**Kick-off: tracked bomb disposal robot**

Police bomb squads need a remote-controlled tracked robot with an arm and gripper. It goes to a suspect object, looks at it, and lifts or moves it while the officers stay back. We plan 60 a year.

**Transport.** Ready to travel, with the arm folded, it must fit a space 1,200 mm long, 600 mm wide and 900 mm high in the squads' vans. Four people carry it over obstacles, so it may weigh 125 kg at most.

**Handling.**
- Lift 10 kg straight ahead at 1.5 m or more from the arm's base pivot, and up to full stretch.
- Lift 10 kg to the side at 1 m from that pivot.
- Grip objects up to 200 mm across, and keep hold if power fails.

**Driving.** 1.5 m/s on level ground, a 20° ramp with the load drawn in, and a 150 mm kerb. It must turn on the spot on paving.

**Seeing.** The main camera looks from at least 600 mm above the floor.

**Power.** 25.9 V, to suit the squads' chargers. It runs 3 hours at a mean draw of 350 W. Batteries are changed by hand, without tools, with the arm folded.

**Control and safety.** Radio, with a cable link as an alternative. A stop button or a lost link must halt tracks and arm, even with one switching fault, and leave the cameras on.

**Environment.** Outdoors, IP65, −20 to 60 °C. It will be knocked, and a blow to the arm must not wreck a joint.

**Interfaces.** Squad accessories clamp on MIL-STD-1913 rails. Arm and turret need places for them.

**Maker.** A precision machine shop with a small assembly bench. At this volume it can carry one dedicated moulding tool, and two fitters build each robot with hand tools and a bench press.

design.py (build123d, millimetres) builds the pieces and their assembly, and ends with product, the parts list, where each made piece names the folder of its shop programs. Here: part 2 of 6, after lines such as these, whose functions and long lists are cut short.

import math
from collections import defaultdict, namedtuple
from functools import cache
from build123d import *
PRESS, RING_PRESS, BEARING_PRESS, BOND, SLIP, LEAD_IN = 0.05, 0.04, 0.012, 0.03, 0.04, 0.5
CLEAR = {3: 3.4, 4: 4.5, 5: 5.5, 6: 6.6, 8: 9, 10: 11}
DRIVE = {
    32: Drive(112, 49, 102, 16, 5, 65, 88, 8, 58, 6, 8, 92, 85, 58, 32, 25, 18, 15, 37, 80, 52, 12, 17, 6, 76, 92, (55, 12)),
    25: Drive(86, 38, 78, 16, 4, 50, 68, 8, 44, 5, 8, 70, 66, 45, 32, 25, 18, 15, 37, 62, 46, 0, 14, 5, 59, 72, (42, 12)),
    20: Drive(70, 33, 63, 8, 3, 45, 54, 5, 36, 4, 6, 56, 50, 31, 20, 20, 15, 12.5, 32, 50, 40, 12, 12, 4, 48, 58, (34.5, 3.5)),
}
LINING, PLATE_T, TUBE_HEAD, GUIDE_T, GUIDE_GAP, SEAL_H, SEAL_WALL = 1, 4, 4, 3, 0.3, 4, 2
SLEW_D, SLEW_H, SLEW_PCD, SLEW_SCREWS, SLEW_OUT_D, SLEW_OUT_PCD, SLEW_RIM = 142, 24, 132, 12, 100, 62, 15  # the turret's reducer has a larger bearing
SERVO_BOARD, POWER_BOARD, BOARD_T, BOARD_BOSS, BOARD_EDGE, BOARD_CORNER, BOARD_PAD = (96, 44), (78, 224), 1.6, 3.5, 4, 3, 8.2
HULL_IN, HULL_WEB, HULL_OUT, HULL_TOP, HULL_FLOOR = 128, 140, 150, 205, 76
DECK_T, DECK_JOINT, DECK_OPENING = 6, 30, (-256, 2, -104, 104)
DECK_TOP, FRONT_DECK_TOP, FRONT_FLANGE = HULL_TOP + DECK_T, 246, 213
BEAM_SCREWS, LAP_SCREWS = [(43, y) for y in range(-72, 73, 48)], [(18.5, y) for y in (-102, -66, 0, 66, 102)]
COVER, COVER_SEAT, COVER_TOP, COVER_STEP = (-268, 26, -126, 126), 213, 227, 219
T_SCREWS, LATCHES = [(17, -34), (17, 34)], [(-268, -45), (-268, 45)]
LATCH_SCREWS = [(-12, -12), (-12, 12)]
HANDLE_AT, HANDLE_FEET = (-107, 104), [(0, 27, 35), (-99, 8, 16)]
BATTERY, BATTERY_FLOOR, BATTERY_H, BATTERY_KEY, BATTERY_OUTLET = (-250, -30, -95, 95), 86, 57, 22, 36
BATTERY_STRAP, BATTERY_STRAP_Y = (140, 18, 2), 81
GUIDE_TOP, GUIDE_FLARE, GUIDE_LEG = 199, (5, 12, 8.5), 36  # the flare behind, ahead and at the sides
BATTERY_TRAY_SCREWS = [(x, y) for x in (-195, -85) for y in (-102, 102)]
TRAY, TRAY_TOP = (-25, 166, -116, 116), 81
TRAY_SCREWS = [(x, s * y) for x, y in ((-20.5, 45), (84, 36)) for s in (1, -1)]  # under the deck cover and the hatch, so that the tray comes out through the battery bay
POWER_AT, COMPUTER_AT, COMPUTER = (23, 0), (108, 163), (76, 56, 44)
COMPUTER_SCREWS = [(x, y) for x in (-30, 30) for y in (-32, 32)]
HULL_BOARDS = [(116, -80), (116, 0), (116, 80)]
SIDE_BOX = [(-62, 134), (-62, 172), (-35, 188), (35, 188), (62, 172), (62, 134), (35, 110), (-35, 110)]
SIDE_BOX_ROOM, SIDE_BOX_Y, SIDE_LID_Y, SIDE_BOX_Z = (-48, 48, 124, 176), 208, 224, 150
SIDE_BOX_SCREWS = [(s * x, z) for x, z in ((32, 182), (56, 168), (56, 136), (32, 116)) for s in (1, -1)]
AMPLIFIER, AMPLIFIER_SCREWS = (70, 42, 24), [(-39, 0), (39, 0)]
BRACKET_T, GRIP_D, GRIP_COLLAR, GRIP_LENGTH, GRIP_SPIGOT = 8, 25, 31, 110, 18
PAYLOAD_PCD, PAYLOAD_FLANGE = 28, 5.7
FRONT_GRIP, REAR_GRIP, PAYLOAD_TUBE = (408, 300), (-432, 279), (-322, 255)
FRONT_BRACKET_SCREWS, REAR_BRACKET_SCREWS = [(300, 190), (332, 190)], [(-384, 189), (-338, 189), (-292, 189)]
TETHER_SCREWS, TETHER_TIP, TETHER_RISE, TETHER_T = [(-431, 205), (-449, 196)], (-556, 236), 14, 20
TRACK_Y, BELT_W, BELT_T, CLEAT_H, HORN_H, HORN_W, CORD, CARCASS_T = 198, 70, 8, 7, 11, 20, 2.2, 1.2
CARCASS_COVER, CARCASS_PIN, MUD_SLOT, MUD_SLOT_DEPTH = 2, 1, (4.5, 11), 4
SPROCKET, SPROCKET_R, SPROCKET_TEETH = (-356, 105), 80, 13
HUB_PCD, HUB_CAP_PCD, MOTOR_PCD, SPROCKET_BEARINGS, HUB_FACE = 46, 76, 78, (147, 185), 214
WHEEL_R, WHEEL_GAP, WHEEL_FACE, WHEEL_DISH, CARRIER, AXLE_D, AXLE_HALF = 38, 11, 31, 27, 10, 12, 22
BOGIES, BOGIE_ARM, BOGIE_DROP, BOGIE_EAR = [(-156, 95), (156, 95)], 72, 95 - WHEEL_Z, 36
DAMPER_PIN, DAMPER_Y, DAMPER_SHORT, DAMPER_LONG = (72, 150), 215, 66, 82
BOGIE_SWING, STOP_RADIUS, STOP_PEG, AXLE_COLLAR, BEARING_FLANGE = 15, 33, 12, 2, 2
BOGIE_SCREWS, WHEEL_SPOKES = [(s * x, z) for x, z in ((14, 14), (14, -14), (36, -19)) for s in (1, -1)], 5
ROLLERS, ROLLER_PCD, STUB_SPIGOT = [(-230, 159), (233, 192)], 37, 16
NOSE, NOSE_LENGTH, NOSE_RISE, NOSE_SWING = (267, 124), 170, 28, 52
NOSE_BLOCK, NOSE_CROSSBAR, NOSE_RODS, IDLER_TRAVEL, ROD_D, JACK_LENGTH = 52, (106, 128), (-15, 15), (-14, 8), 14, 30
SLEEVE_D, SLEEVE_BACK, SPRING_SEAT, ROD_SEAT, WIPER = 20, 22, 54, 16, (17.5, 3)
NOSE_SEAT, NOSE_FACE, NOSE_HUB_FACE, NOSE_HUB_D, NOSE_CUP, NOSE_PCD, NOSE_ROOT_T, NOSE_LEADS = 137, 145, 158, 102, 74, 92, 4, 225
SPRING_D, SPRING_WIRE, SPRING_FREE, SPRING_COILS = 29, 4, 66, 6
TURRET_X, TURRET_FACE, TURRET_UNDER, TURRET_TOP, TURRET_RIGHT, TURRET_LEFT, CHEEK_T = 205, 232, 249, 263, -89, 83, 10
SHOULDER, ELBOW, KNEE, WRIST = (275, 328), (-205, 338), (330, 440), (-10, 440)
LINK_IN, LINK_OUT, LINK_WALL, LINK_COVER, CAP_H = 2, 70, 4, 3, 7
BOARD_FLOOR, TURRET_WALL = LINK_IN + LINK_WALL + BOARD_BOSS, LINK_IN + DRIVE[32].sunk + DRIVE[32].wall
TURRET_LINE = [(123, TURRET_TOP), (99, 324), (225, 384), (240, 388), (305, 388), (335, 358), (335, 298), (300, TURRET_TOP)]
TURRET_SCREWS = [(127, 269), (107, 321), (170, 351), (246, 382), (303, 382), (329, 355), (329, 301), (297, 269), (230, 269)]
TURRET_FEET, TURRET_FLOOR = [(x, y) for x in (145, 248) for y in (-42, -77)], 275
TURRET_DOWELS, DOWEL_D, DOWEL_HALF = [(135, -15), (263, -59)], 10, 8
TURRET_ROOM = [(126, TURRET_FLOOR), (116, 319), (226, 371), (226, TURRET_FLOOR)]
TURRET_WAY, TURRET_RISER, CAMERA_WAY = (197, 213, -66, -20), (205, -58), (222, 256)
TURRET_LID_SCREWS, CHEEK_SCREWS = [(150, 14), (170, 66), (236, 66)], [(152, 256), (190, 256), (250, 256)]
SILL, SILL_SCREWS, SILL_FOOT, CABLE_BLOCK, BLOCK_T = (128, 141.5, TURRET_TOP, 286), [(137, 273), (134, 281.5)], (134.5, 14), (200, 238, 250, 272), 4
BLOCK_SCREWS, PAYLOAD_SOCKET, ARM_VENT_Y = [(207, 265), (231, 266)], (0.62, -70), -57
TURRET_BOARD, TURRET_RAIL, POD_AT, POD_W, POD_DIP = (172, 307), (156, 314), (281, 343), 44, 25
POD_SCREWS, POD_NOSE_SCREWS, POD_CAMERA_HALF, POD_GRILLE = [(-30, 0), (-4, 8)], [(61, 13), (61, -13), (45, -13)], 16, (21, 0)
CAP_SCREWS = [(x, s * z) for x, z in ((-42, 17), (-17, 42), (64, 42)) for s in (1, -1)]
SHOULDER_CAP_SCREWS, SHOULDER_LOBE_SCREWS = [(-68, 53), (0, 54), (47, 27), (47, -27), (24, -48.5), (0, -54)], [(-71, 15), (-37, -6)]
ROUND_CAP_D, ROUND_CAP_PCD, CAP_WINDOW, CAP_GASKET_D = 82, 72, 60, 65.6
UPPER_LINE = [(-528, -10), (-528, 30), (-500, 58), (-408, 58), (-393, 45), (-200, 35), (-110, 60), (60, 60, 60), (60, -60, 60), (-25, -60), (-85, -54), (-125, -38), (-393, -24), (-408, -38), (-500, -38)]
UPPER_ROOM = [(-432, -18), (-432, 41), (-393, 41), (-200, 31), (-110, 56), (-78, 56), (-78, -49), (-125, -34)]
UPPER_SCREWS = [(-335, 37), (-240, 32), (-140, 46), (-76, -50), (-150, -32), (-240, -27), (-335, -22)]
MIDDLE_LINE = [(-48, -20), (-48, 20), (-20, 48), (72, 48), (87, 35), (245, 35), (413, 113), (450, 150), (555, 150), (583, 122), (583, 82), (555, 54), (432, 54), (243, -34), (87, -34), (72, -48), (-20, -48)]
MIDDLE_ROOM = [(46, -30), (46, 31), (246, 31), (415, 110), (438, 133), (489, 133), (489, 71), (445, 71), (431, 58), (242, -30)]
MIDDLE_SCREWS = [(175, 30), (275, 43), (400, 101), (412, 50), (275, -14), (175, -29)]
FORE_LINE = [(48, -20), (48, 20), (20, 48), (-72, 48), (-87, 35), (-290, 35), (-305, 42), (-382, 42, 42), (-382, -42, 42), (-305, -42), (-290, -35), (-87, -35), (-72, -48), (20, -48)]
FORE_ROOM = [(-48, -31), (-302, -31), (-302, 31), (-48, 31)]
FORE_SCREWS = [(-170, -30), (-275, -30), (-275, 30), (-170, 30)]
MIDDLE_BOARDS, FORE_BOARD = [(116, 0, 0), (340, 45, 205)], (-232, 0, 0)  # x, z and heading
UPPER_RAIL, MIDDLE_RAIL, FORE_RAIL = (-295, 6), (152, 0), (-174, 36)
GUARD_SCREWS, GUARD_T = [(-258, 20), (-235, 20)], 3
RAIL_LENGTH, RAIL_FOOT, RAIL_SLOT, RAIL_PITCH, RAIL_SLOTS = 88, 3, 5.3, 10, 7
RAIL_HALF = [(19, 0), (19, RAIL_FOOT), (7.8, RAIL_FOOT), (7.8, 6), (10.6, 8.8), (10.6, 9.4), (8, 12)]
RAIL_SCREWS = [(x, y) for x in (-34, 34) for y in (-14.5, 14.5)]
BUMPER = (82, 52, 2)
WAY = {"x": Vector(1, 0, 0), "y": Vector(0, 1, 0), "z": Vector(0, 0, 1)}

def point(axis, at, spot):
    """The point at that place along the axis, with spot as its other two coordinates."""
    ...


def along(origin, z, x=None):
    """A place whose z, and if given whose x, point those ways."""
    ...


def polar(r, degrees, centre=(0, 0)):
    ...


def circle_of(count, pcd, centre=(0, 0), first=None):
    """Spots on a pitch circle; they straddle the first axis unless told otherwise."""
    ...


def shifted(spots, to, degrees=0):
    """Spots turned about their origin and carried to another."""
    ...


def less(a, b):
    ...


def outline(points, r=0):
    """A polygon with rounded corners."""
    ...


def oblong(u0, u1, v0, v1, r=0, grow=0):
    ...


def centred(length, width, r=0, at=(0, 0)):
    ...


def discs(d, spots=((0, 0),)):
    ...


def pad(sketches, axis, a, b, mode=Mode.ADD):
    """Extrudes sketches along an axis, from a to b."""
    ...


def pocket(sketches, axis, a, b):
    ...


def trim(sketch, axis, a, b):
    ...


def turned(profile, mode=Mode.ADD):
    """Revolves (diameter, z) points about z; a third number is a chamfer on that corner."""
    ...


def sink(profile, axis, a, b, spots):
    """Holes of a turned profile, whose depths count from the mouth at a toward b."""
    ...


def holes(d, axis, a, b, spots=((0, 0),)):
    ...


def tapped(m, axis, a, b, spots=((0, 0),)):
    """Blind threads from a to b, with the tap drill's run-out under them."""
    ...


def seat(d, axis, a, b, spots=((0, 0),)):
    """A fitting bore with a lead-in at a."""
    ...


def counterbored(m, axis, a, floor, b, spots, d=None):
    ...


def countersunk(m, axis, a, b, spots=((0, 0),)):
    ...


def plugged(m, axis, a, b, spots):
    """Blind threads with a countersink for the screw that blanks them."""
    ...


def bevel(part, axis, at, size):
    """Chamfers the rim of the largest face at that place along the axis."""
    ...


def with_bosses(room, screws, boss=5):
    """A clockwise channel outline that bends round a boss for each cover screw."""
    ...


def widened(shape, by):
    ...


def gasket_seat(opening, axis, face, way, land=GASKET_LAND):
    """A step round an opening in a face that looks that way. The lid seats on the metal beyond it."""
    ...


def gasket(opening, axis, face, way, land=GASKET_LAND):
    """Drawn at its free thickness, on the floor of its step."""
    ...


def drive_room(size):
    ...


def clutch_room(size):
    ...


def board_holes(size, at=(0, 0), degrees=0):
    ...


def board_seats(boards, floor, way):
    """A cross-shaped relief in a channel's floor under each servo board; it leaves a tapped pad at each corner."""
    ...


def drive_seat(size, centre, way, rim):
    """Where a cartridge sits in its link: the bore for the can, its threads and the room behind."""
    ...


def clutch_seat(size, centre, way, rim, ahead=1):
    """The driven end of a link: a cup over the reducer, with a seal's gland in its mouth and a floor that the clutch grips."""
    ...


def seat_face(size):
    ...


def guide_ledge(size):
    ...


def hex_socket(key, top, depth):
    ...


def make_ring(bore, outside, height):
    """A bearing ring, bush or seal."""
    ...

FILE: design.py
@cache
def make_deck_cover():
    x0, x1, y0, y1 = COVER
    with BuildPart() as p:
        pad(outline([(x0, y0 + 14), (x0, y1 - 14), (x0 + 14, y1), (x1, y1), (x1, y0), (x0 + 14, y0)], 10), "z", DECK_TOP, COVER_TOP)
        bevel(p, "z", COVER_TOP, 8)
        pocket(outline([(-24, COVER_TOP), (-20, COVER_TOP - 4), (20, COVER_TOP - 4), (24, COVER_TOP)]), "x", x0, x1)
        pocket(oblong(-16, x1 + 20, -58, 58, 9), "z", COVER_TOP, COVER_STEP)
        pocket(oblong(x0 + 16, -26, -90, 90, 12), "z", COVER_SEAT, COVER_STEP)
        pocket(oblong(*DECK_OPENING, 19, 9), "z", DECK_TOP, COVER_SEAT)  # room for the gasket
        holes(11, "z", DECK_TOP, DECK_TOP + 3.5, LAP_SCREWS)
        pocket([centred(56, 24, 4.5, (-190, s * (y1 + 1))) for s in (1, -1)], "z", COVER_TOP, COVER_STEP - 1)
        holes(CLEAR[6], "z", COVER_STEP, DECK_TOP, T_SCREWS)
        tapped(5, "z", COVER_TOP, COVER_TOP - 9.5, [(HANDLE_AT[0] + foot[0], s * HANDLE_AT[1]) for foot in HANDLE_FEET for s in (1, -1)])
    return p.part


@cache
def make_cover_gasket():
    with BuildPart() as p:
        pad(oblong(*DECK_OPENING, 18, 8), "z", 0, 3)
        pocket(oblong(*DECK_OPENING, 10), "z", 0, 3)
    return p.part


@cache
def make_battery_pad():
    with BuildPart() as p:
        pad(centred(70, 160, 10, ((BATTERY[0] + BATTERY[1]) / 2, 0)), "z", -25, 0)
    return p.part


@cache
def make_deck_handle():
    with BuildPart() as p:
        pad(outline([(8, 0, 0), (8, 34, 8), (-45, 38, 90), (-108, 13, 4), (-108, 0, 0), (-90, 0, 0), (-88, 11, 4), (-44, 28, 70), (-8, 24, 6), (-8, 0, 0)]), "y", -9, 9)
        for side in (-9, 9):
            bevel(p, "y", side, 2)
        for x, floor, _ in HANDLE_FEET:
            counterbored(5, "z", 40, floor, 0, [(x, 0)])
    return p.part


@cache
def make_t_screw():
    with BuildPart() as p:
        turned([(0, -25), (6, -25, 0.6), (6, 0), (16, 0), (16, 14, 2), (0, 14)])
        pad(centred(9, 32, 4), "z", 8, 17)
    return p.part


@cache
def make_latch():
    """An over-centre latch whose finger holds the cover down; x = 0 is the cover's rear edge and z = 0 the deck."""
    top = COVER_TOP - DECK_TOP
    with BuildPart() as p:
        pad(oblong(-30, -3, -17, 17, 3), "z", 0, 2)
        pad(outline([(-28, 2), (-36, 9), (-34, 12), (-8, top + 5), (34, top + 4), (36, top), (-3, top), (-3, 2)]), "y", -7, 7)
        pocket(oblong(0, 26, -3.5, 3.5, 2), "z", top, top + 6)
        holes(CLEAR[4], "z", 0, 2, LATCH_SCREWS)
    return p.part


@cache
def make_stop_button():
    with BuildPart() as p:
        turned([(0, -26), (22, -26), (22, 0), (30, 0), (30, 12, 1), (18, 12), (18, 20), (38, 20, 1), (38, 33, 5), (0, 33)])
    return p.part


@cache
def make_main_switch():
    with BuildPart() as p:
        turned([(0, -26), (22, -26), (22, 0), (30, 0), (30, 10, 2), (0, 10)])
        pad(centred(28, 7, 3), "z", 10, 22)
    return p.part


@cache
def make_vent():
    with BuildPart() as p:
        turned([(0, -6), (12, -6), (12, 0), (17, 0), (17, 6, 1.5), (0, 6)])
    return p.part


@cache
def make_port_plug():
    """It shuts the port through which the hull is tested for leaks."""
    with BuildPart() as p:
        turned([(0, -9), (12, -9, 0.8), (12, 0), (17, 0), (17, 3, LEAD_IN), (0, 3)])
        pad(outline(circle_of(6, 15)), "z", 3, 9)
    return p.part


@cache
def make_socket(thread):
    """A sealed panel socket, drawn with its screw cap on."""
    with BuildPart() as p:
        turned([(0, -14), (thread, -14), (thread, 3), (thread + 4, 3), (thread + 4, 16, 1.5), (0, 16)])
        pad(outline(circle_of(6, thread + 9)), "z", 0, 3)
    return p.part


@cache
def make_tow_eye():
    with BuildPart() as p:  # DIN 580
        turned([(0, -13), (8, -13, 0.6), (8, 0), (20, 0), (20, 3), (12, 7), (0, 7)])
        with Locations(Pos(0, 0, 19) * Rot(0, 90, 0)):
            Torus(14, 4)
    return p.part


@cache
def make_bow_camera():
    with BuildPart() as p:
        turned([(0, -8), (12, -8), (12, 0), (0, 0)])
        pad(centred(64, 40, 6), "z", 0, 30)
        bevel(p, "z", 30, 2)
        pad([discs(20), discs(10, [(-21, 0), (21, 0)])], "z", 30, 33)
    return p.part


def battery_outline(grow=0):
    """One corner is cut off, so that a pack goes in one way round only."""
    x0, x1, y0, y1 = (at + grow * way for at, way in zip(BATTERY, (-1, 1, -1, 1)))
    return outline([(x0, y0), (x1, y0), (x1, y1), (x0 + BATTERY_KEY, y1), (x0, y1 - BATTERY_KEY)], 8 + grow)


def battery_funnel(grow, mode):
    (x0, x1, y0, y1), (behind, ahead, aside) = BATTERY, GUIDE_FLARE
    loft([Pos(0, 0, GUIDE_TOP - 22) * oblong(*BATTERY, 8 + grow, grow), Pos(0, 0, GUIDE_TOP) * oblong(x0 - behind, x1 + ahead, y0 - aside, y1 + aside, 8 + grow, grow)], mode=mode)


@cache
def make_battery_tray():
    """Four corner guides, flared under the deck's opening, lead the packs to their seat."""
    (x0, x1, y0, y1), neck, rim = BATTERY, GUIDE_TOP - 22, HULL_FLOOR + 24
    with BuildPart() as p:
        pad(oblong(*BATTERY, 12.5, 4.5), "z", HULL_FLOOR, neck)
        battery_funnel(4.5, Mode.ADD)
        battery_funnel(0.7, Mode.SUBTRACT)
        pocket(battery_outline(0.7), "z", BATTERY_FLOOR, neck)
        pocket(oblong(x0 + GUIDE_LEG, x1 - GUIDE_LEG, rim, GUIDE_TOP + 20, 10), "y", y0 - 20, y1 + 20)
        pocket(oblong(y0 + GUIDE_LEG, y1 - GUIDE_LEG, rim, GUIDE_TOP + 20, 10), "x", x0 - 20, x1 + 20)
        pocket(oblong(*BATTERY, 14, -14), "z", HULL_FLOOR, BATTERY_FLOOR)
        pad([centred(16, 16, 4, spot) for spot in BATTERY_TRAY_SCREWS], "z", HULL_FLOOR, HULL_FLOOR + 6)
        counterbored(4, "z", rim, HULL_FLOOR + 6, HULL_FLOOR, BATTERY_TRAY_SCREWS)
    return p.part


@cache
def make_battery():
    """One of two packs, low enough to come out sideways under the stowed arm; it is lifted by two pull-out straps, one on each side of the arm."""
    (length, width, thick), straps = BATTERY_STRAP, [((BATTERY[0] + BATTERY[1]) / 2, s * BATTERY_STRAP_Y) for s in (1, -1)]
    with BuildPart() as p:
        pad(battery_outline(), "z", 0, BATTERY_H)
        for face in (0, BATTERY_H):
            bevel(p, "z", face, 3)
        pocket([centred(length - 20, 70, 10, at) for at in straps], "z", BATTERY_H, BATTERY_H - 18)
        pad([centred(length, width, at=at) for at in straps], "z", BATTERY_H, BATTERY_H - thick)
    return p.part


@cache
def make_electronics_tray():
    posts = board_holes(POWER_BOARD, POWER_AT) + [spot for at in HULL_BOARDS for spot in board_holes(SERVO_BOARD, at)]
    with BuildPart() as p:
        pad(oblong(*TRAY, 6), "z", HULL_FLOOR, TRAY_TOP)
        pad(discs(7, posts), "z", TRAY_TOP, TRAY_TOP + BOARD_BOSS)
        holes(3, "z", TRAY_TOP + BOARD_BOSS, HULL_FLOOR, posts)
        holes(CLEAR[4], "z", TRAY_TOP, HULL_FLOOR, TRAY_SCREWS)
    return p.part


@cache
def make_computer():
    length, width, height = COMPUTER
    with BuildPart() as p:
        pad(centred(length, width + 16, 3), "z", 0, 3.5)
        pad(centred(length, width, 3), "z", 3.5, height)
        holes(CLEAR[3], "z", 0, 3.5, COMPUTER_SCREWS)
    return p.part


def side_box_mouth():
    return oblong(*SIDE_BOX_ROOM, 11), "y", SIDE_BOX_Y, 1


@cache
def make_side_lid_gasket():
    return gasket(*side_box_mouth())


@cache
def make_side_box():
    x, z = DAMPER_PIN
    ear = [(62, z + 9, 6.5), (x + 8, z + 8), (x + 8, z - 8), (62, z - 9, 6.5)]
    with BuildPart() as p:
        pad(outline(SIDE_BOX[:1] + [(-e[0], *e[1:]) for e in ear[::-1]] + SIDE_BOX[1:5] + ear + SIDE_BOX[5:], 1.5), "y", SIDE_BOX_Y - 14, SIDE_BOX_Y)
        pad(outline(SIDE_BOX, 1.5), "y", HULL_OUT, SIDE_BOX_Y)
        pocket(side_box_mouth()[0], "y", HULL_OUT, SIDE_BOX_Y)
        gasket_seat(*side_box_mouth())
        holes(5.5, "y", SIDE_BOX_Y, HULL_OUT, SIDE_BOX_SCREWS)
        holes(5, "y", SIDE_BOX_Y, SIDE_BOX_Y - 14, [(-x, z), (x, z)])
    return p.part


@cache
def make_side_lid():
    """The track amplifier's heat sink: upright fins round an oval boss."""
    root = SIDE_BOX_Y + 10
    with BuildPart() as p:
        pad(outline(SIDE_BOX, 6), "y", SIDE_BOX_Y, SIDE_LID_Y)
        with BuildSketch(mode=Mode.PRIVATE) as gaps:
            for x in range(-52, 53, 8):
                oval = 23 * math.sqrt(max(1 - (x / 50) ** 2, 0))
                for way in (1, -1):
                    with Locations((x, SIDE_BOX_Z + way * (oval + 30 if oval else 25))):
                        SlotOverall(60, 4.5, rotation=90)
        pocket(gaps.sketch, "y", SIDE_LID_Y, root)
        with BuildSketch(mode=Mode.PRIVATE) as badge:
            with Locations((0, SIDE_BOX_Z)):
                Ellipse(44, 19)
        pocket(badge.sketch, "y", SIDE_LID_Y, SIDE_LID_Y - 1)
        for x, z in SIDE_BOX_SCREWS:  # each head lies in a notch, in place of a fin
            wide = 30 if abs(x) > SIDE_BOX_ROOM[1] else 12.6
            pocket(centred(wide, 40, 6.2, (x + math.copysign(wide / 2 - 6.3, x), z + math.copysign(13, z - SIDE_BOX_Z))), "y", SIDE_LID_Y, SIDE_BOX_Y + 4)
        holes(CLEAR[4], "y", SIDE_LID_Y, SIDE_BOX_Y, SIDE_BOX_SCREWS)
        tapped(3, "y", SIDE_BOX_Y, SIDE_BOX_Y + 6, shifted(AMPLIFIER_SCREWS, (0, SIDE_BOX_Z)))
    return p.part


@cache
def make_amplifier():
    length, width, height = AMPLIFIER
    with BuildPart() as p:
        pad(centred(length + 16, width, 8), "z", 0, 3)
        pad(centred(length, width, 3), "z", 3, height)
        holes(CLEAR[3], "z", 0, 3, AMPLIFIER_SCREWS)
    return p.part


def bracket(line, screws, grips, s):
    out, face = s * HULL_OUT, s * (HULL_OUT + BRACKET_T)
    pad(outline(line, 8.5), "y", out, face)
    countersunk(6, "y", face, out, screws)
    seat(GRIP_SPIGOT, "y", face, face - s * 3, grips)
    holes(CLEAR[10], "y", face, out, grips)


@cache
def make_front_bracket(s):
    with BuildPart() as p:
        bracket([(288, 179), (288, 226), (348, 252), (406, 323, 15), (431, 302, 15), (378, 228), (344, 179)], FRONT_BRACKET_SCREWS, [FRONT_GRIP], s)
    return p.part


@cache
def make_rear_bracket(s):
    with BuildPart() as p:
        bracket([(-274, 178), (-274, 226), (-304, 274, 15), (-448, 297, 16), (-448, 230), (-460, 214), (-460, 182), (-400, 178)], REAR_BRACKET_SCREWS, [REAR_GRIP, PAYLOAD_TUBE], s)
        pocket(outline([(-312, 210), (-322, 229), (-354, 252), (-416, 262), (-416, 210)], 8.5), "y", s * HULL_OUT, s * (HULL_OUT + BRACKET_T))
        countersunk(6, "y", s * (HULL_OUT + BRACKET_T), s * HULL_OUT, TETHER_SCREWS)
        counterbored(5, "y", s * HULL_OUT, s * (HULL_OUT + 1.5), s * (HULL_OUT + BRACKET_T), circle_of(2, PAYLOAD_PCD, PAYLOAD_TUBE, 0))
    return p.part


@cache
def make_grip():
    with BuildPart() as p:
        turned([(10, -2.5), (GRIP_SPIGOT - SLIP, -2.5, LEAD_IN), (GRIP_SPIGOT - SLIP, 0), (GRIP_D, 0), (GRIP_D, GRIP_LENGTH - 8), (GRIP_COLLAR, GRIP_LENGTH - 5),
                (GRIP_COLLAR, GRIP_LENGTH, 1), (18, GRIP_LENGTH, 1), (18, 20), (10, 20)])
    return p.part


@cache
def make_payload_tube():
    with BuildPart() as p:
        turned([(10, -2.5), (GRIP_SPIGOT - SLIP, -2.5, LEAD_IN), (GRIP_SPIGOT - SLIP, 0), (37, 0), (37, PAYLOAD_FLANGE, LEAD_IN), (GRIP_D, PAYLOAD_FLANGE),
                (GRIP_D, 56, 1), (18, 56, 1), (18, 20), (10, 20)])
        holes(5, "z", 0, PAYLOAD_FLANGE, circle_of(2, PAYLOAD_PCD, first=0))  # two screws keep the mast from turning the tube
    return p.part


@cache
def make_tether_arm():
    upper, lower = shifted([(0, 20), (0, -20)], TETHER_TIP, -TETHER_RISE)
    with BuildPart() as p:
        pad(outline([(-420, 180), (-420, 216), (-456, 222), (-470, 235), (*upper, 4), (*lower, 4), (-468, 194), (-456, 180)], 6.5), "y", 0, TETHER_T)
        bevel(p, "y", 0, 2)
        holes(6, "y", 0, TETHER_T, TETHER_SCREWS)
        with Locations(tether_place(TETHER_T / 2)):
            Cylinder(5, 32, mode=Mode.SUBTRACT)
    return p.part


def tether_place(y):
    x, z = polar(1, 180 - TETHER_RISE)
    return along((TETHER_TIP[0], y, TETHER_TIP[1]), (x, 0, z))


@cache
def make_tether_bobbin():
    with BuildPart() as p:
        turned([(0, -12), (10 - BOND, -12, LEAD_IN), (10 - BOND, 0), (14, 0), (14, 28), (23, 33), (23, 44, 4), (0, 44)])
    return p.part


# ==== Running gear; round pieces on the hull's side have z as the distance from the robot's middle

BOGIE_AXLES = [(-BOGIE_ARM, -BOGIE_DROP), (BOGIE_ARM, -BOGIE_DROP)]
ROAD_WHEELS = [spot for pivot in BOGIES for spot in shifted(BOGIE_AXLES, pivot)]
STOP_POSTS = [(x + way * STOP_RADIUS, z) for x, z in BOGIES for way in (-1, 1)]
IDLER = polar(NOSE_LENGTH, NOSE_RISE, NOSE)


def belt_wraps():
    """Each wheel that bends the belt: centre, radius, and the outward directions at which the belt meets and leaves it."""
    wheels = [(SPROCKET, SPROCKET_R)] + [(c, WHEEL_R) for c in (ROAD_WHEELS[0], ROAD_WHEELS[3], IDLER, ROLLERS[1], ROLLERS[0])]
    leave = [math.degrees(math.atan2(b[1] - a[1], b[0] - a[0]) - math.acos((ra - rb) / math.dist(a, b))) for (a, ra), (b, rb) in zip(wheels, wheels[1:] + wheels[:1])]
    return [(c, r, leave[k - 1], leave[k - 1] + (leave[k] - leave[k - 1]) % 360) for k, (c, r) in enumerate(wheels)]


def belt_loop(out):
    """All that lies within the belt's path, taken so far outside the wheels."""
    wraps = belt_wraps()
    with BuildSketch(mode=Mode.PRIVATE) as sketch:
        with BuildLine():
            for (c, r, meet, leave), (c2, r2, _, _) in zip(wraps, wraps[1:] + wraps[:1]):
                ThreePointArc(*[polar(r + out, a, c) for a in (meet, (meet + leave) / 2, leave)])
                Line(polar(r + out, leave, c), polar(r2 + out, leave, c2))
        make_face()
    return sketch.sketch


def belt_stations(per_pitch=1):
    """Evenly spaced points on the belt's inner face, each with its outward direction; the first is where it meets the sprocket."""
    wraps, legs = belt_wraps(), []
    for (c, r, meet, leave), (c2, r2, _, _) in zip(wraps, wraps[1:] + wraps[:1]):
        legs += [(math.radians(leave - meet) * (r + CORD), c, r, meet, True), (math.dist(polar(r, leave, c), polar(r2, leave, c2)), c, r, leave, False)]
    whole = sum(leg[0] for leg in legs)
    count, stations = per_pitch * round(whole * SPROCKET_TEETH / (2 * math.pi * (SPROCKET_R + CORD))), []
    for k in range(count):
        run = whole * k / count
        for length, c, r, angle, bent in legs:
            if run <= length:
                angle += math.degrees(run / (r + CORD)) * bent
                stations.append((polar(0 if bent else run, angle + 90, polar(r, angle, c)), angle))
                break
            run -= length
    return stations


def carcass_band():
    return belt_loop(CORD + CARCASS_T / 2) - belt_loop(CORD - CARCASS_T / 2), "y", CARCASS_COVER - BELT_W / 2, BELT_W / 2 - CARCASS_COVER


@cache
def make_belt_carcass():
    """The aramid cords that carry the belt's pull."""
    with BuildPart() as p:
        pad(*carcass_band())
    return p.part


@cache
def make_belt():
    """It is drawn and moulded as it lies on its wheels, where a belt maker would cure the same section as a round hoop."""
    top, floor, half = BELT_T + CLEAT_H, BELT_T - MUD_SLOT_DEPTH, BELT_W / 2
    cleat = [(BELT_T - 3, -9), (top, -6), (top, 6), (BELT_T - 3, 9)]
    block = [(BELT_T - 3, -4.3), (top - 1, -3.5), (top - 1, 3.5), (BELT_T - 3, 4.3)]
    # Four mud slots lie round each cross block. They stop short of the cords, which so stay whole and covered
    slots = [[(out, way * MUD_SLOT[k]) for out, k in ((floor, 0), (top, 0), (top, 1), (floor, 1))] for way in (1, -1)]
    spine = [(floor - 0.5, -16), (top - 2, -16), (top - 2, 16), (floor - 0.5, 16)]
    horn = [(3, -10), (-HORN_H, -4), (-HORN_H, 4), (3, 10)]
    stations = belt_stations(2)
    with BuildPart() as p:
        pad(belt_loop(BELT_T) - belt_loop(0), "y", -half, half)
        pocket([outline(shifted(slot, *at)) for at in stations[1::2] for slot in slots], "y", -half / 2, half / 2)
        pad([outline(shifted(cleat, *at)) for at in stations[::2]], "y", -half, half)
        pad([outline(shifted(block, *at)) for at in stations[1::2]], "y", -half / 2, half / 2)
        pad([outline(shifted(spine, *at)) for at in stations[1::2]], "y", -5, 5)
        pad([outline(shifted(horn, *at)) for at in stations[::2]], "y", -HORN_W / 2, HORN_W / 2)
        pocket(*carcass_band())
        # Pins in the mould hold the carcass in the middle; their holes are stopped with cold-cure rubber
        holes(CARCASS_PIN, "y", -half, half, [polar(CORD, degrees, at) for at, degrees in stations[::10]])
    return p.part


@cache
def make_sprocket():
    d, inner, outer = 2 * SPROCKET_R, TRACK_Y - WHEEL_FACE, TRACK_Y + WHEEL_FACE
    gap = [(SPROCKET_R + 4, -13, 0), (SPROCKET_R - HORN_H - 2, -7), (SPROCKET_R - HORN_H - 2, 7), (SPROCKET_R + 4, 13, 0)]
    with BuildPart() as p:
        turned([(120, inner, 1), (d, inner, 1), (d, outer, 2), (132, outer, 3), (132, HUB_FACE + 7), (25, HUB_FACE + 7), (25, HUB_FACE, LEAD_IN), (120, HUB_FACE)])
        pocket([outline(shifted(gap, (0, 0), 360 * k / SPROCKET_TEETH), 6.5) for k in range(SPROCKET_TEETH)], "z", inner, TRACK_Y + HORN_W / 2 + 2)
        holes(CLEAR[6], "z", HUB_FACE + 7, HUB_FACE, circle_of(6, HUB_PCD))
        holes(5, "z", HUB_FACE + 7, HUB_FACE, circle_of(3, HUB_CAP_PCD))
    return p.part


@cache
def make_hub_cap():
    with BuildPart() as p:
        turned([(62, 0), (116, 0), (116, 5, 1), (104, 5), (100, 10), (0, 10), (0, 7), (62, 7)])
        pad([outline(shifted([(12, -1.5), (44, -1.5), (44, 1.5), (12, 1.5)], (0, 0), 30 + 60 * k), 1) for k in range(6)], "z", 10, 11.5)
        pad(discs(4, circle_of(12, 94)), "z", 10, 11.5)
        holes(CLEAR[5], "z", 10, 0, circle_of(3, HUB_CAP_PCD))
    return p.part


@cache
def make_sprocket_housing():
    first, second = SPROCKET_BEARINGS
    with BuildPart() as p:  # seats for two 6205 bearings and a lip seal
        turned([(52 - BEARING_PRESS, first + 0.3, LEAD_IN), (62 - SLIP, first + 0.3, LEAD_IN), (62 - SLIP, HULL_OUT), (92, HULL_OUT), (92, HULL_OUT + 8, 1), (64, HULL_OUT + 8),
                (64, second + 19.4, 1), (42, second + 19.4, LEAD_IN), (42, second + 15), (52 - BEARING_PRESS, second + 15)])
        holes(CLEAR[6], "z", HULL_OUT, HULL_OUT + 8, circle_of(6, MOTOR_PCD))
    return p.part


@cache
def make_sprocket_shaft():
    first, second = SPROCKET_BEARINGS
    with BuildPart() as p:  # DIN 471 groove and DIN 6885 keyway
        turned([(0, 100), (20 - SLIP, 100, 1), (20 - SLIP, 138), (25.01, 138, 1), (25.01, first - 1.3), (23.9, first - 1.3), (23.9, first), (25.01, first), (25.01, second + 15),
                (32, second + 15, LEAD_IN), (32, HUB_FACE - 9), (60, HUB_FACE - 9, 1), (60, HUB_FACE), (25 - SLIP, HUB_FACE), (25 - SLIP, HUB_FACE + 4, LEAD_IN), (0, HUB_FACE + 4)])
        holes(6, "z", HUB_FACE, HUB_FACE - 9, circle_of(6, HUB_PCD))
        pocket(oblong(-3, 3, 104, 126, 3), "x", 6.5, 11)
    return p.part


@cache
def make_key():
    with BuildPart() as p:
        pad(centred(6.03, 21.9, 3, (0, 115)), "x", 6.5, 12.5)  # tight in its P9 keyway
    return p.part


@cache
def make_bearing_spacer():
    with BuildPart() as p:
        turned([(46, SPROCKET_BEARINGS[0] + 15), (51.8, SPROCKET_BEARINGS[0] + 15, LEAD_IN), (51.8, SPROCKET_BEARINGS[1], LEAD_IN), (46, SPROCKET_BEARINGS[1])])
    return p.part


@cache
def make_track_motor():
    with BuildPart() as p:
        turned([(0, 6), (76, 6, 2), (76, 30), (90, 30, 2), (90, HULL_IN), (42 - SLIP, HULL_IN), (42 - SLIP, HULL_IN + 4, 1), (34.1, HULL_IN + 4), (34.1, 104), (38.1, 104), (38.1, 96), (0, 96)])
        holes(6, "z", HULL_IN, HULL_IN - 14, circle_of(6, MOTOR_PCD))
    return p.part


@cache
def make_track_motor_output():
    with BuildPart() as p:
        turned([(20, 96.1), (38, 96.1), (38, 103.9), (34, 103.9), (34, HULL_IN + 4), (20, HULL_IN + 4, LEAD_IN)])
        pocket(oblong(0, 12.8, -3.01, 3.01), "z", 96, HULL_IN + 4)
    return p.part


def wheel_rim():
    return [(2 * WHEEL_R, WHEEL_GAP, 2), (2 * WHEEL_R, WHEEL_FACE, 2), (62, WHEEL_FACE), (54, WHEEL_DISH)]


@cache
def make_wheel_disc():
    with BuildPart() as p:
        turned([(AXLE_D, CARRIER, 0.3), (16.5, CARRIER), (16.5, WHEEL_GAP), *wheel_rim(), (CLEAR[6], WHEEL_DISH), (CLEAR[6], AXLE_HALF + 1), (AXLE_D, AXLE_HALF + 1)])
        pocket([outline(shifted([(11, -4.5), (22.5, -13), (26, 0), (22.5, 13), (11, 4.5)], (0, 0), 360 * k / WHEEL_SPOKES), 3.5) for k in range(WHEEL_SPOKES)], "z", WHEEL_DISH, WHEEL_GAP + 6)
    return p.part


@cache
def make_wheel_axle():
    end, fit = AXLE_D - SLIP, AXLE_D + 0.01
    with BuildPart() as p:
        turned([(0, -AXLE_HALF), (end, -AXLE_HALF, LEAD_IN), (end, -CARRIER), (fit, 0.5 - CARRIER), (fit, -AXLE_COLLAR), (16, -AXLE_COLLAR),
                (16, AXLE_COLLAR), (fit, AXLE_COLLAR), (fit, CARRIER - 0.5), (end, CARRIER), (end, AXLE_HALF, LEAD_IN), (0, AXLE_HALF)])
        for way in (1, -1):
            tapped(6, "z", way * AXLE_HALF, way * (AXLE_HALF - 13))
    return p.part


@cache
def make_roller():
    with BuildPart() as p:
        turned([(24, -WHEEL_FACE), (2 * WHEEL_R, -WHEEL_FACE, 2), (2 * WHEEL_R, -WHEEL_GAP, 2), (46, -WHEEL_GAP), (46, WHEEL_GAP), (28 - BEARING_PRESS, WHEEL_GAP, LEAD_IN), (28 - BEARING_PRESS, -8), (24, -8)])
        tapped(4, "z", WHEEL_GAP, 0, circle_of(3, ROLLER_PCD))
    return p.part


@cache
def make_roller_disc():
    with BuildPart() as p:
        turned([(22, 8.1), (28 - SLIP, 8.1, LEAD_IN), (28 - SLIP, WHEEL_GAP), *wheel_rim(), (15, WHEEL_DISH), (15, 14), (22, 14)])
        holes(CLEAR[4], "z", WHEEL_DISH, WHEEL_GAP, circle_of(3, ROLLER_PCD))
    return p.part


def stub_root():
    return [(0, HULL_OUT - 8), (STUB_SPIGOT - SLIP, HULL_OUT - 8, LEAD_IN), (STUB_SPIGOT - SLIP, HULL_OUT)]


@cache
def make_roller_stub():
    end = TRACK_Y + 7.8
    with BuildPart() as p:
        turned(stub_root() + [(22, HULL_OUT), (22, TRACK_Y - 12, 1), (16.5, TRACK_Y - 12), (16.5, TRACK_Y - 8), (AXLE_D + 0.01, TRACK_Y - 8), (AXLE_D + 0.01, end, LEAD_IN), (0, end)])
        tapped(8, "z", HULL_OUT - 8, HULL_OUT + 6)
        tapped(8, "z", end, end - 14)
    return p.part


@cache
def make_bogie_stub():
    end = TRACK_Y + CARRIER + 0.2
    with BuildPart() as p:
        turned(stub_root() + [(38, HULL_OUT), (38, HULL_OUT + 8, 1), (30, HULL_OUT + 8), (30, TRACK_Y - CARRIER - 0.1), (20 - SLIP, TRACK_Y - CARRIER - 0.1), (20 - SLIP, end, LEAD_IN), (0, end)])
        tapped(8, "z", HULL_OUT - 8, HULL_OUT + 6)
        tapped(6, "z", end, end - 13)
    return p.part


@cache
def make_stop_post():
    shoulder = TRACK_Y - CARRIER - 0.5
    with BuildPart() as p:  # ends the bogie's swing before its damper bottoms
        turned(stub_root() + [(26, HULL_OUT), (26, HULL_OUT + 12, 1), (22, HULL_OUT + 12), (22, shoulder, 1), (STOP_PEG, shoulder), (STOP_PEG, TRACK_Y - 2, LEAD_IN), (0, TRACK_Y - 2)])
        tapped(8, "z", HULL_OUT - 8, HULL_OUT + 6)
    return p.part

@cache
def make_bogie_cap():
    with BuildPart() as p:
        turned([(0, 0), (32, 0), (32, 5, 1.5), (0, 5)])
        countersunk(6, "z", 5, 0)
    return p.part


def wheel_seats(spots):
    """One bore for a pair of F6001 bearings, whose flanges take the side load of steering either way."""
    floor = CARRIER - BEARING_FLANGE - 0.1
    for way in (1, -1):
        sink([(33.2, 0), (31, 1.1), (31, CARRIER - floor)], "y", way * CARRIER, 0, spots)
        seat(28 - BEARING_PRESS, "y", way * floor, 0, spots)


@cache
def make_flanged_ring():
    with BuildPart() as p:
        turned([(17.1, 0), (28, 0), (28, 8 - BEARING_FLANGE), (30.5, 8 - BEARING_FLANGE), (30.5, 8), (17.1, 8)])
    return p.part


@cache
def make_bogie():
    half = [(15, 25, 20), (28, 9, 9), (45, 7, 7), *shifted([(-26, 19, 9), (19, 19, 19), (19, -19, 19), (-54, -19, 24)], BOGIE_AXLES[1], -30)]
    with BuildPart() as p:
        pad(outline(half + [(-x, z, r) for x, z, r in half[::-1]]), "y", -CARRIER, CARRIER)
        bevel(p, "y", CARRIER, 1)
        wheel_seats(BOGIE_AXLES)
        seat(24, "y", CARRIER, -CARRIER)
        floor = -STOP_RADIUS * math.sin(math.radians(BOGIE_SWING)) - STOP_PEG / 2
        pocket([centred(16, 40, 6.5, (way * (STOP_RADIUS - 0.5), floor + 20)) for way in (1, -1)], "y", -CARRIER, -1.5)  # for the stop posts
        holes(5, "y", CARRIER, -CARRIER, [(-BOGIE_EAR, 0), (BOGIE_EAR, 0)])
        plugged(3, "y", CARRIER, CARRIER - 9, BOGIE_SCREWS)
    return p.part


def damper_eye():
    pad(discs(12), "y", -6, 6)
    holes(6.05, "y", -6, 6)


@cache
def make_damper_barrel():
    with BuildPart() as p:
        turned([(0, 4), (7, 4), (7, 12), (12, 12, 1), (12, 52, 1), (4.1, 52), (4.1, DAMPER_LONG - 34), (9.1, DAMPER_LONG - 34), (9.1, DAMPER_SHORT - 40), (0, DAMPER_SHORT - 40)])
        damper_eye()
    return p.part


@cache
def make_damper_rod():
    with BuildPart() as p:
        turned([(0, 4), (7, 4), (7, 12), (4, 12), (4, 34), (9, 34), (9, 40), (0, 40)])
        damper_eye()
    return p.part


@cache
def make_damper_pin():
    with BuildPart() as p:
        turned([(0, -9), (5, -9, LEAD_IN), (5, 0), (6, 0), (6, 13.2), (10, 13.2), (10, 17.5, LEAD_IN), (0, 17.5)])
        hex_socket(3, 17.5, 2.5)
    return p.part


NOSE_SCREWS, SLEEVE_TIP, ROD_END = circle_of(16, NOSE_PCD)[1:-1], NOSE_CROSSBAR[0] + IDLER_TRAVEL[0], SLEEVE_BACK + IDLER_TRAVEL[1]


@cache
def make_nose_hub():
    """The clutch grips its floor, and the side plate's seal runs on its hard neck."""
    d = DRIVE[25]
    under = NOSE_FACE + LINING
    with BuildPart() as p:
        turned([(d.spigot_d, under), (d.case_d, under, LEAD_IN), (d.case_d, HULL_OUT + 0.5), (NOSE_HUB_D, HULL_OUT + 0.5, LEAD_IN), (NOSE_HUB_D, NOSE_HUB_FACE),
                (NOSE_CUP, NOSE_HUB_FACE, LEAD_IN), (NOSE_CUP, under + d.floor), (d.spigot_d, under + d.floor, LEAD_IN)])
        holes(5, "z", NOSE_HUB_FACE, HULL_OUT + 0.5, NOSE_SCREWS)
    return p.part


@cache
def make_nose_arm():
    """x runs toward the idler, and y = 0 is the middle of the belt."""
    d, face, tube = DRIVE[25], NOSE_HUB_FACE - TRACK_Y, NOSE_FACE - TRACK_Y
    block = outline([(-15, -15, 15), (NOSE_BLOCK, -15), (NOSE_BLOCK, 15), (-15, 15, 15)])
    with BuildPart() as p:
        pad(discs(NOSE_HUB_D) + outline([(40, -31), (NOSE_BLOCK, -15), (NOSE_BLOCK, 15), (40, 31)]), "y", face, face + NOSE_ROOT_T)
        pad(widened(widened(discs(NOSE_CUP) + block, 10.5), -10.5), "y", face, face + NOSE_ROOT_T + 3)
        pad(discs(NOSE_CUP - SLIP), "y", face - 1.7, face)
        bevel(p, "y", face - 1.7, LEAD_IN)
        pad(discs(d.tube_d + 8), "y", face, tube + 0.5)
        pocket(centred(30, d.tube_d + 1.15), "y", tube, tube + TUBE_HEAD)  # keys the wire tube
        pad(block, "y", face, WHEEL_FACE)
        bevel(p, "y", WHEEL_FACE, 1.5)
        pad(discs(25), "y", WHEEL_FACE, WHEEL_FACE + 1.5)
        holes(CLEAR[5], "y", face + NOSE_ROOT_T, face, NOSE_SCREWS)
        seat(SLEEVE_D, "x", NOSE_BLOCK, -15, [(y, 0) for y in NOSE_RODS])
    return p.part


@cache
def make_guide_sleeve():
    """A greased bush that reaches on inside the spring, so that a load across the idler cannot lock the rod. Its tip ends the recoil."""
    with BuildPart() as p:
        turned([(ROD_D, SLEEVE_BACK), (SLEEVE_D + BOND, SLEEVE_BACK, LEAD_IN), (SLEEVE_D + BOND, NOSE_BLOCK), (SPRING_D, NOSE_BLOCK), (SPRING_D, SPRING_SEAT), (SLEEVE_D, SPRING_SEAT),
                (SLEEVE_D, SLEEVE_TIP, 0.3), (WIPER[0], SLEEVE_TIP), (WIPER[0], SLEEVE_TIP - WIPER[1]), (ROD_D, SLEEVE_TIP - WIPER[1])])
    return p.part


@cache
def make_idler_yoke():
    back, front = NOSE_CROSSBAR
    with BuildPart() as p:
        pad(outline([(back, -15, 0), (front + 12, -15), (NOSE_LENGTH - 16, -19), (NOSE_LENGTH + 19, -19, 19), (NOSE_LENGTH + 19, 19, 19), (NOSE_LENGTH - 16, 19), (front + 12, 15), (back, 15, 0)], 10), "y", -CARRIER, CARRIER)
        pad(oblong(back, front, -15, 15), "y", -30, 30)
        wheel_seats([(NOSE_LENGTH, 0)])
        seat(ROD_D, "x", back, back + ROD_SEAT + LEAD_IN, [(y, 0) for y in NOSE_RODS])
    return p.part


@cache
def make_guide_rod():
    """The screw in its end sets how far the idler can go out; screwed home, it draws the idler back for a belt change."""
    back = NOSE_CROSSBAR[0]
    with BuildPart() as p:
        turned([(0, ROD_END), (ROD_D - 0.08, ROD_END, 1), (ROD_D - 0.08, back), (ROD_D + PRESS, back + 0.5), (ROD_D + PRESS, back + ROD_SEAT, LEAD_IN), (0, back + ROD_SEAT)])
        tapped(10, "z", ROD_END, ROD_END + JACK_LENGTH + 1)
    return p.part


def make_track_spring():
    return make_ring(SPRING_D - 2 * SPRING_WIRE, SPRING_D, NOSE_CROSSBAR[0] - SPRING_SEAT)


# ==== Turret

@cache
def make_turret_base():
    d, axis = DRIVE[32], [(TURRET_X, 0)]
    well = TURRET_FACE + 10
    with BuildPart() as p:
        pad(outline([(123, TURRET_RIGHT), (123, 75), (128, TURRET_LEFT), (262, TURRET_LEFT), (275, 60), (275, TURRET_RIGHT)], 4), "z", TURRET_UNDER, TURRET_TOP)
        pad(discs(d.out_d - SLIP, axis), "z", TURRET_FACE, TURRET_UNDER)
        bevel(p, "z", TURRET_FACE, 1)
        holes(76, "z", TURRET_TOP, well, axis)
        pocket(oblong(*TURRET_WAY, 6.5), "z", TURRET_TOP, TURRET_UNDER + 3)
        sink([(d.tube_bore + 9, 0), (d.tube_bore + 1, 4), (d.tube_bore + 1, 10)], "z", well, TURRET_FACE, axis)
        holes(d.tube_d + 4.1, "z", TURRET_FACE, TURRET_FACE + TUBE_HEAD, axis)
        holes(CLEAR[d.out_m], "z", well, TURRET_FACE, circle_of(d.out_n, SLEW_OUT_PCD, axis[0]))
        holes(8, "z", TURRET_TOP, TURRET_UNDER, TURRET_FEET)
        holes(DOWEL_D, "z", TURRET_TOP, TURRET_TOP - DOWEL_HALF - 1, TURRET_DOWELS)
        tapped(4, "z", TURRET_TOP, TURRET_TOP - 8, TURRET_LID_SCREWS + [SILL_FOOT])
        tapped(5, "y", TURRET_LEFT, TURRET_LEFT - 12, CHEEK_SCREWS)
        holes(7, "y", TURRET_LEFT, TURRET_RIGHT, [CAMERA_WAY])
    return p.part


@cache
def make_turret_lid():
    with BuildPart() as p:
        pad(oblong(142, 248, -LINK_IN + 0.1, 74, 3), "z", 0, 2)
        holes(CLEAR[4], "z", 0, 2, TURRET_LID_SCREWS)
    return p.part


@cache
def make_turret_sill():
    """The low wall that closes the turret's back, from housing to cheek."""
    with BuildPart() as p:
        pad(oblong(*SILL), "y", 0.5 - LINK_IN, TURRET_LEFT)
        tapped(4, "y", TURRET_LEFT, TURRET_LEFT - 8, SILL_SCREWS)
        counterbored(4, "z", SILL[3], TURRET_TOP + 9, TURRET_TOP, [SILL_FOOT])
    return p.part


def turret_channel():
    board = centred(SERVO_BOARD[0] + 8, SERVO_BOARD[1] + 8, 10.5, TURRET_BOARD)
    return outline(TURRET_ROOM, 10.5) + board + oblong(200, SHOULDER[0] - 7, TURRET_FLOOR, SHOULDER[1] + 30, 10.5)


def turret_mouth():
    return turret_channel() + discs(drive_room(32), [SHOULDER]), "y", TURRET_RIGHT, -1


def make_turret_gasket():
    return gasket(*turret_mouth())


def on_edge(a, b, share, y):
    """A place on the face between two corners of a clockwise side outline; its z points out."""
    a, b = point("y", y, a), point("y", y, b)
    return along(a + (b - a) * share, (b - a).cross(WAY["y"]).normalized(), tuple(a - b))


def payload_socket_place():
    return on_edge(*TURRET_LINE[:2], *PAYLOAD_SOCKET)


@cache
def make_turret_housing():
    with BuildPart() as p:
        pad(outline(TURRET_LINE, 4), "y", -LINK_IN, TURRET_RIGHT)
        pocket(turret_channel(), "y", TURRET_RIGHT, -TURRET_WALL)
        gasket_seat(*turret_mouth())
        board_seats([(*TURRET_BOARD, 0)], -TURRET_WALL, -1)
        drive_seat(32, SHOULDER, -1, TURRET_RIGHT)
        tapped(4, "y", TURRET_RIGHT, TURRET_RIGHT + 9, TURRET_SCREWS)
        holes(18, "z", TURRET_TOP, TURRET_FLOOR, [TURRET_RISER])
        holes(CLEAR[8], "z", TURRET_TOP, TURRET_FLOOR, TURRET_FEET)
        holes(DOWEL_D + BOND, "z", TURRET_TOP, TURRET_TOP + DOWEL_HALF + 1, TURRET_DOWELS)
        with Locations(payload_socket_place()):
            holes(12, "z", 0, -18)
    return p.part


def rail_pad(at, face, way):
    """A thicker patch behind a cover, with the threads for an accessory rail."""
    pad(centred(78, 38, 5, at), "y", face, face - way * 4)
    holes(4, "y", face + way * LINK_COVER, face - way * 4, shifted(RAIL_SCREWS, at))


@cache
def make_turret_cover():
    face, threads = TURRET_RIGHT - 6, shifted(POD_SCREWS, POD_AT)
    with BuildPart() as p:
        pad(outline(TURRET_LINE, 4), "y", TURRET_RIGHT, face)
        bevel(p, "y", face, 2)
        holes(CLEAR[4], "y", face, TURRET_RIGHT, TURRET_SCREWS)
        holes(4, "y", face, TURRET_RIGHT, shifted(RAIL_SCREWS, TURRET_RAIL))
        holes(5, "y", face, TURRET_RIGHT, threads)
    return p.part


@cache
def make_turret_cheek():
    face = TURRET_LEFT + CHEEK_T
    with BuildPart() as p:
        pad(outline([(134, TURRET_UNDER, 0), (120, 300), (212, 386), (276, 386), (298, 362), (298, 318), (262, TURRET_UNDER, 0)], 5), "y", TURRET_LEFT, face)
        chamfer(p.faces().sort_by(Axis.Y)[-1].edges().sort_by(Axis.Z)[1:], 2)
        pad(oblong(*CABLE_BLOCK, 3), "y", TURRET_LEFT, face + BLOCK_T)
        tapped(4, "y", face + BLOCK_T, face + BLOCK_T - 9, BLOCK_SCREWS)
        holes(CLEAR[5], "y", face, TURRET_LEFT, CHEEK_SCREWS)
        holes(CLEAR[4], "y", face, TURRET_LEFT, SILL_SCREWS)
        holes(7, "y", face + BLOCK_T, TURRET_LEFT, [CAMERA_WAY])
        holes(5, "y", face, TURRET_LEFT, shifted(POD_SCREWS, POD_AT))
    return p.part


@cache
def make_camera_pod():
    """A finned oval lamp drum between two guard rims, with a hooded camera nose."""
    half = POD_W / 2
    with BuildPart() as p:
        for (a, b), y0, y1 in (((52, 31), -half, 5 - half), ((52, 31), half - 5, half), ((45, 24), -half, half)):
            with BuildSketch(mode=Mode.PRIVATE) as oval:
                Ellipse(a, b)
            pad(oval.sketch, "y", y0, y1)
        pad([centred(2.5, 58 * math.sqrt(1 - (x / 51) ** 2), at=(x, 0)) for x in range(-42, 29, 7)], "y", 5 - half, half - 5)
        pad(outline(shifted([(24, -24), (24, 24), (48, 34), (80, 30), (72, 20), (72, -20), (76, -26)], (0, 0), -POD_DIP), 1), "y", 1 - half, half - 1)
        pad(discs(13, POD_SCREWS), "y", -half - 3, half + 3)
        with Locations(Rot(0, POD_DIP, 0)):
            with Locations((62, 0, 0)):
                Box(48, 2 * POD_CAMERA_HALF + 0.4, 36.4, mode=Mode.SUBTRACT)
            with Locations((26, 0, -14)):
                Box(26, 12, 42, mode=Mode.SUBTRACT)
        holes(CLEAR[5], "y", -half - 3, half + 3, POD_SCREWS)
        holes(CLEAR[3], "y", -half, half, shifted(POD_NOSE_SCREWS, (0, 0), -POD_DIP))
        for way in (1, -1):
            pocket([centred(4, 2 * math.sqrt(16 ** 2 - x ** 2), 1.5, (POD_GRILLE[0] + x, POD_GRILLE[1])) for x in range(-12, 13, 6)], "y", way * half, way * (half - 3))
    return p.part


@cache
def make_pod_camera():
    with BuildPart() as p:
        pad(centred(2 * POD_CAMERA_HALF, 36, 2), "x", 38, 66)
        for way in (1, -1):
            holes(3, "y", way * POD_CAMERA_HALF, way * (POD_CAMERA_HALF - 6), POD_NOSE_SCREWS)
        pad([discs(18, [(0, 7)]), discs(8, [(-10, -11), (0, -11), (10, -11)])], "x", 66, 70)
    return p.part


@cache
def make_bumper():
    """A rubber pad with chevron slits."""
    length, width, thick = BUMPER
    slit = [(-16, 5), (2, 5), (16, 17), (14, 19), (1, 8), (-16, 8)]
    with BuildPart() as p:
        pad(centred(length, width, 6), "z", 0, thick)
        pocket([outline([(x + shift, way * y) for x, y in slit], 1) for shift in (-18, 18) for way in (1, -1)], "z", 0, thick)
    return p.part


# ==== Arm

@cache
def make_rail():
    half = RAIL_LENGTH / 2
    ear = [(-half, 12), (-39, 19, 4), (-29, 19, 4), (-22, 12, 5), (22, 12, 5), (29, 19, 4), (39, 19, 4), (half, 12)]
    with BuildPart() as p:
        pad(outline(RAIL_HALF + [(-y, z) for y, z in RAIL_HALF[::-1]]), "x", -half, half)
        trim(outline(ear + [(e[0], -e[1], *e[2:]) for e in ear[::-1]]), "z", 0, 12)
        pocket([centred(RAIL_SLOT, 24, at=(RAIL_PITCH * (k - RAIL_SLOTS // 2), 0)) for k in range(RAIL_SLOTS)], "z", 12, 9)
        holes(CLEAR[4], "z", RAIL_FOOT, 0, RAIL_SCREWS)
    return p.part


UPPER_END, MIDDLE_END, FORE_END = less(ELBOW, SHOULDER), less(KNEE, ELBOW), less(WRIST, KNEE)
UPPER_CAPS = SHOULDER_CAP_SCREWS + shifted(CAP_SCREWS, UPPER_END)
MIDDLE_CAPS = CAP_SCREWS + shifted(CAP_SCREWS, MIDDLE_END, 180)
FORE_CAPS = shifted(CAP_SCREWS, (0, 0), 180) + circle_of(4, ROUND_CAP_PCD, FORE_END)


def accessory_threads():
    """Two sets of four in the upper arm's underside, each blanked by a sunk screw."""
    return [on_edge(*UPPER_LINE[k:k + 2], share, y) for k, shares in ((9, (0.22, 0.85)), (13, (0.1, 0.51))) for share in shares for y in (18, 54)]


def arm_vent_place():
    return on_edge(*MIDDLE_LINE[1:3], 0.5, ARM_VENT_Y)


def wire_way(centre, reach, width):
    """The gap that joins a joint's round room to the link's channel."""
    return oblong(*sorted((centre[0], centre[0] + reach)), centre[1] - width / 2, centre[1] + width / 2, 9)


def link_channel(room, screws):
    return outline(with_bosses(room, screws), 9)


# Each end of a link: drive size, axis, and length and width of its wire way
UPPER_ENDS = [(32, (0, 0), -100, 40), (25, UPPER_END, 70, 40)]
MIDDLE_ENDS = [(25, (0, 0), 70, 52), (25, MIDDLE_END, -70, 52)]
FORE_ENDS = [(25, (0, 0), -70, 40), (20, FORE_END, 60, 40)]


def link_mouth(room, screws, ends, round_rooms, way):
    opening = link_channel(room, screws)
    for (size, centre, *gap), round_room in zip(ends, round_rooms):
        opening += wire_way(centre, *gap) + discs(round_room(size), [centre])
    return opening, "y", way * LINK_OUT, way


def upper_arm_mouth():
    return link_mouth(UPPER_ROOM, UPPER_SCREWS, UPPER_ENDS, (clutch_room, clutch_room), 1)


def middle_arm_mouth():
    return link_mouth(MIDDLE_ROOM, MIDDLE_SCREWS, MIDDLE_ENDS, (drive_room, drive_room), -1)


def forearm_mouth():
    return link_mouth(FORE_ROOM, FORE_SCREWS, FORE_ENDS, (clutch_room, drive_room), 1)


def make_upper_arm_gasket():
    return gasket(*upper_arm_mouth())


def make_middle_arm_gasket():
    return gasket(*middle_arm_mouth())


def make_forearm_gasket():
    return gasket(*forearm_mouth())


def driven_end(size, centre, reach, width):
    pocket(wire_way(centre, reach, width), "y", LINK_OUT, guide_ledge(size))
    clutch_seat(size, centre, 1, LINK_OUT, math.copysign(1, reach))


def driving_end(way, size, centre, *gap):
    pocket(wire_way(centre, *gap), "y", way * LINK_OUT, way * (seat_face(size) + DRIVE[size].wall))
    drive_seat(size, centre, way, way * LINK_OUT)


@cache
def make_upper_arm():
    with BuildPart() as p:
        pad(outline(UPPER_LINE, 11), "y", LINK_IN, LINK_OUT)
        bevel(p, "y", LINK_IN, 1)
        pocket(link_channel(UPPER_ROOM, UPPER_SCREWS), "y", LINK_OUT, LINK_IN + LINK_WALL)
        for end in UPPER_ENDS:
            driven_end(*end)
        gasket_seat(*upper_arm_mouth())
        tapped(4, "y", LINK_OUT, LINK_OUT - 9, UPPER_SCREWS + UPPER_CAPS)
        with Locations(*accessory_threads()):
            plugged(4, "z", 0, -8.7, [(0, 0)])
    return p.part


@cache
def make_middle_arm():
    with BuildPart() as p:
        pad(outline(MIDDLE_LINE, 11), "y", -LINK_IN, -LINK_OUT)
        bevel(p, "y", -LINK_IN, 1)
        pocket(link_channel(MIDDLE_ROOM, MIDDLE_SCREWS), "y", -LINK_OUT, -BOARD_FLOOR)
        board_seats(MIDDLE_BOARDS, -BOARD_FLOOR, -1)
        for end in MIDDLE_ENDS:
            driving_end(-1, *end)
        gasket_seat(*middle_arm_mouth())
        tapped(4, "y", -LINK_OUT, 9 - LINK_OUT, MIDDLE_SCREWS + MIDDLE_CAPS)
        with Locations(arm_vent_place()):
            holes(12, "z", 0, -11)
    return p.part


@cache
def make_forearm():
    top = FORE_LINE[4][1]
    with BuildPart() as p:
        pad(outline(FORE_LINE, 11), "y", LINK_IN, LINK_OUT)
        bevel(p, "y", LINK_IN, 1)
        pocket(link_channel(FORE_ROOM, FORE_SCREWS), "y", LINK_OUT, BOARD_FLOOR)
        board_seats([FORE_BOARD], BOARD_FLOOR, 1)
        pocket(oblong(-160, -52, -27, 27, 10.5), "y", BOARD_FLOOR, LINK_IN + LINK_WALL)
        driven_end(*FORE_ENDS[0])
        driving_end(1, *FORE_ENDS[1])
        gasket_seat(*forearm_mouth())
        tapped(4, "y", LINK_OUT, LINK_OUT - 9, FORE_SCREWS + FORE_CAPS)
        holes(4, "z", top, top - LINK_WALL, shifted(RAIL_SCREWS, FORE_RAIL) + GUARD_SCREWS)
    return p.part


def link_cover(part, line, screws, windows, way):
    """The plate that closes a link; under each cap it has a window for the wires."""
    rim, face = way * LINK_OUT, way * (LINK_OUT + LINK_COVER)
    pad(outline(line, 11), "y", rim, face)
    bevel(part, "y", face, 1)
    pocket([discs(CAP_WINDOW, [centre]) for centre in windows], "y", rim, face)
    holes(CLEAR[4], "y", face, rim, screws)


@cache
def make_upper_arm_cover():
    with BuildPart() as p:
        link_cover(p, UPPER_LINE, UPPER_SCREWS + UPPER_CAPS, [(0, 0), UPPER_END], 1)
        rail_pad(UPPER_RAIL, LINK_OUT, 1)
        holes(4, "y", LINK_OUT + LINK_COVER, LINK_OUT, SHOULDER_LOBE_SCREWS)
    return p.part


@cache
def make_middle_arm_cover():
    with BuildPart() as p:
        link_cover(p, MIDDLE_LINE, MIDDLE_SCREWS + MIDDLE_CAPS, [(0, 0), MIDDLE_END], -1)
        rail_pad(MIDDLE_RAIL, -LINK_OUT, -1)
    return p.part


@cache
def make_forearm_cover():
    with BuildPart() as p:
        link_cover(p, FORE_LINE, FORE_SCREWS + FORE_CAPS, [(0, 0), FORE_END], 1)
    return p.part
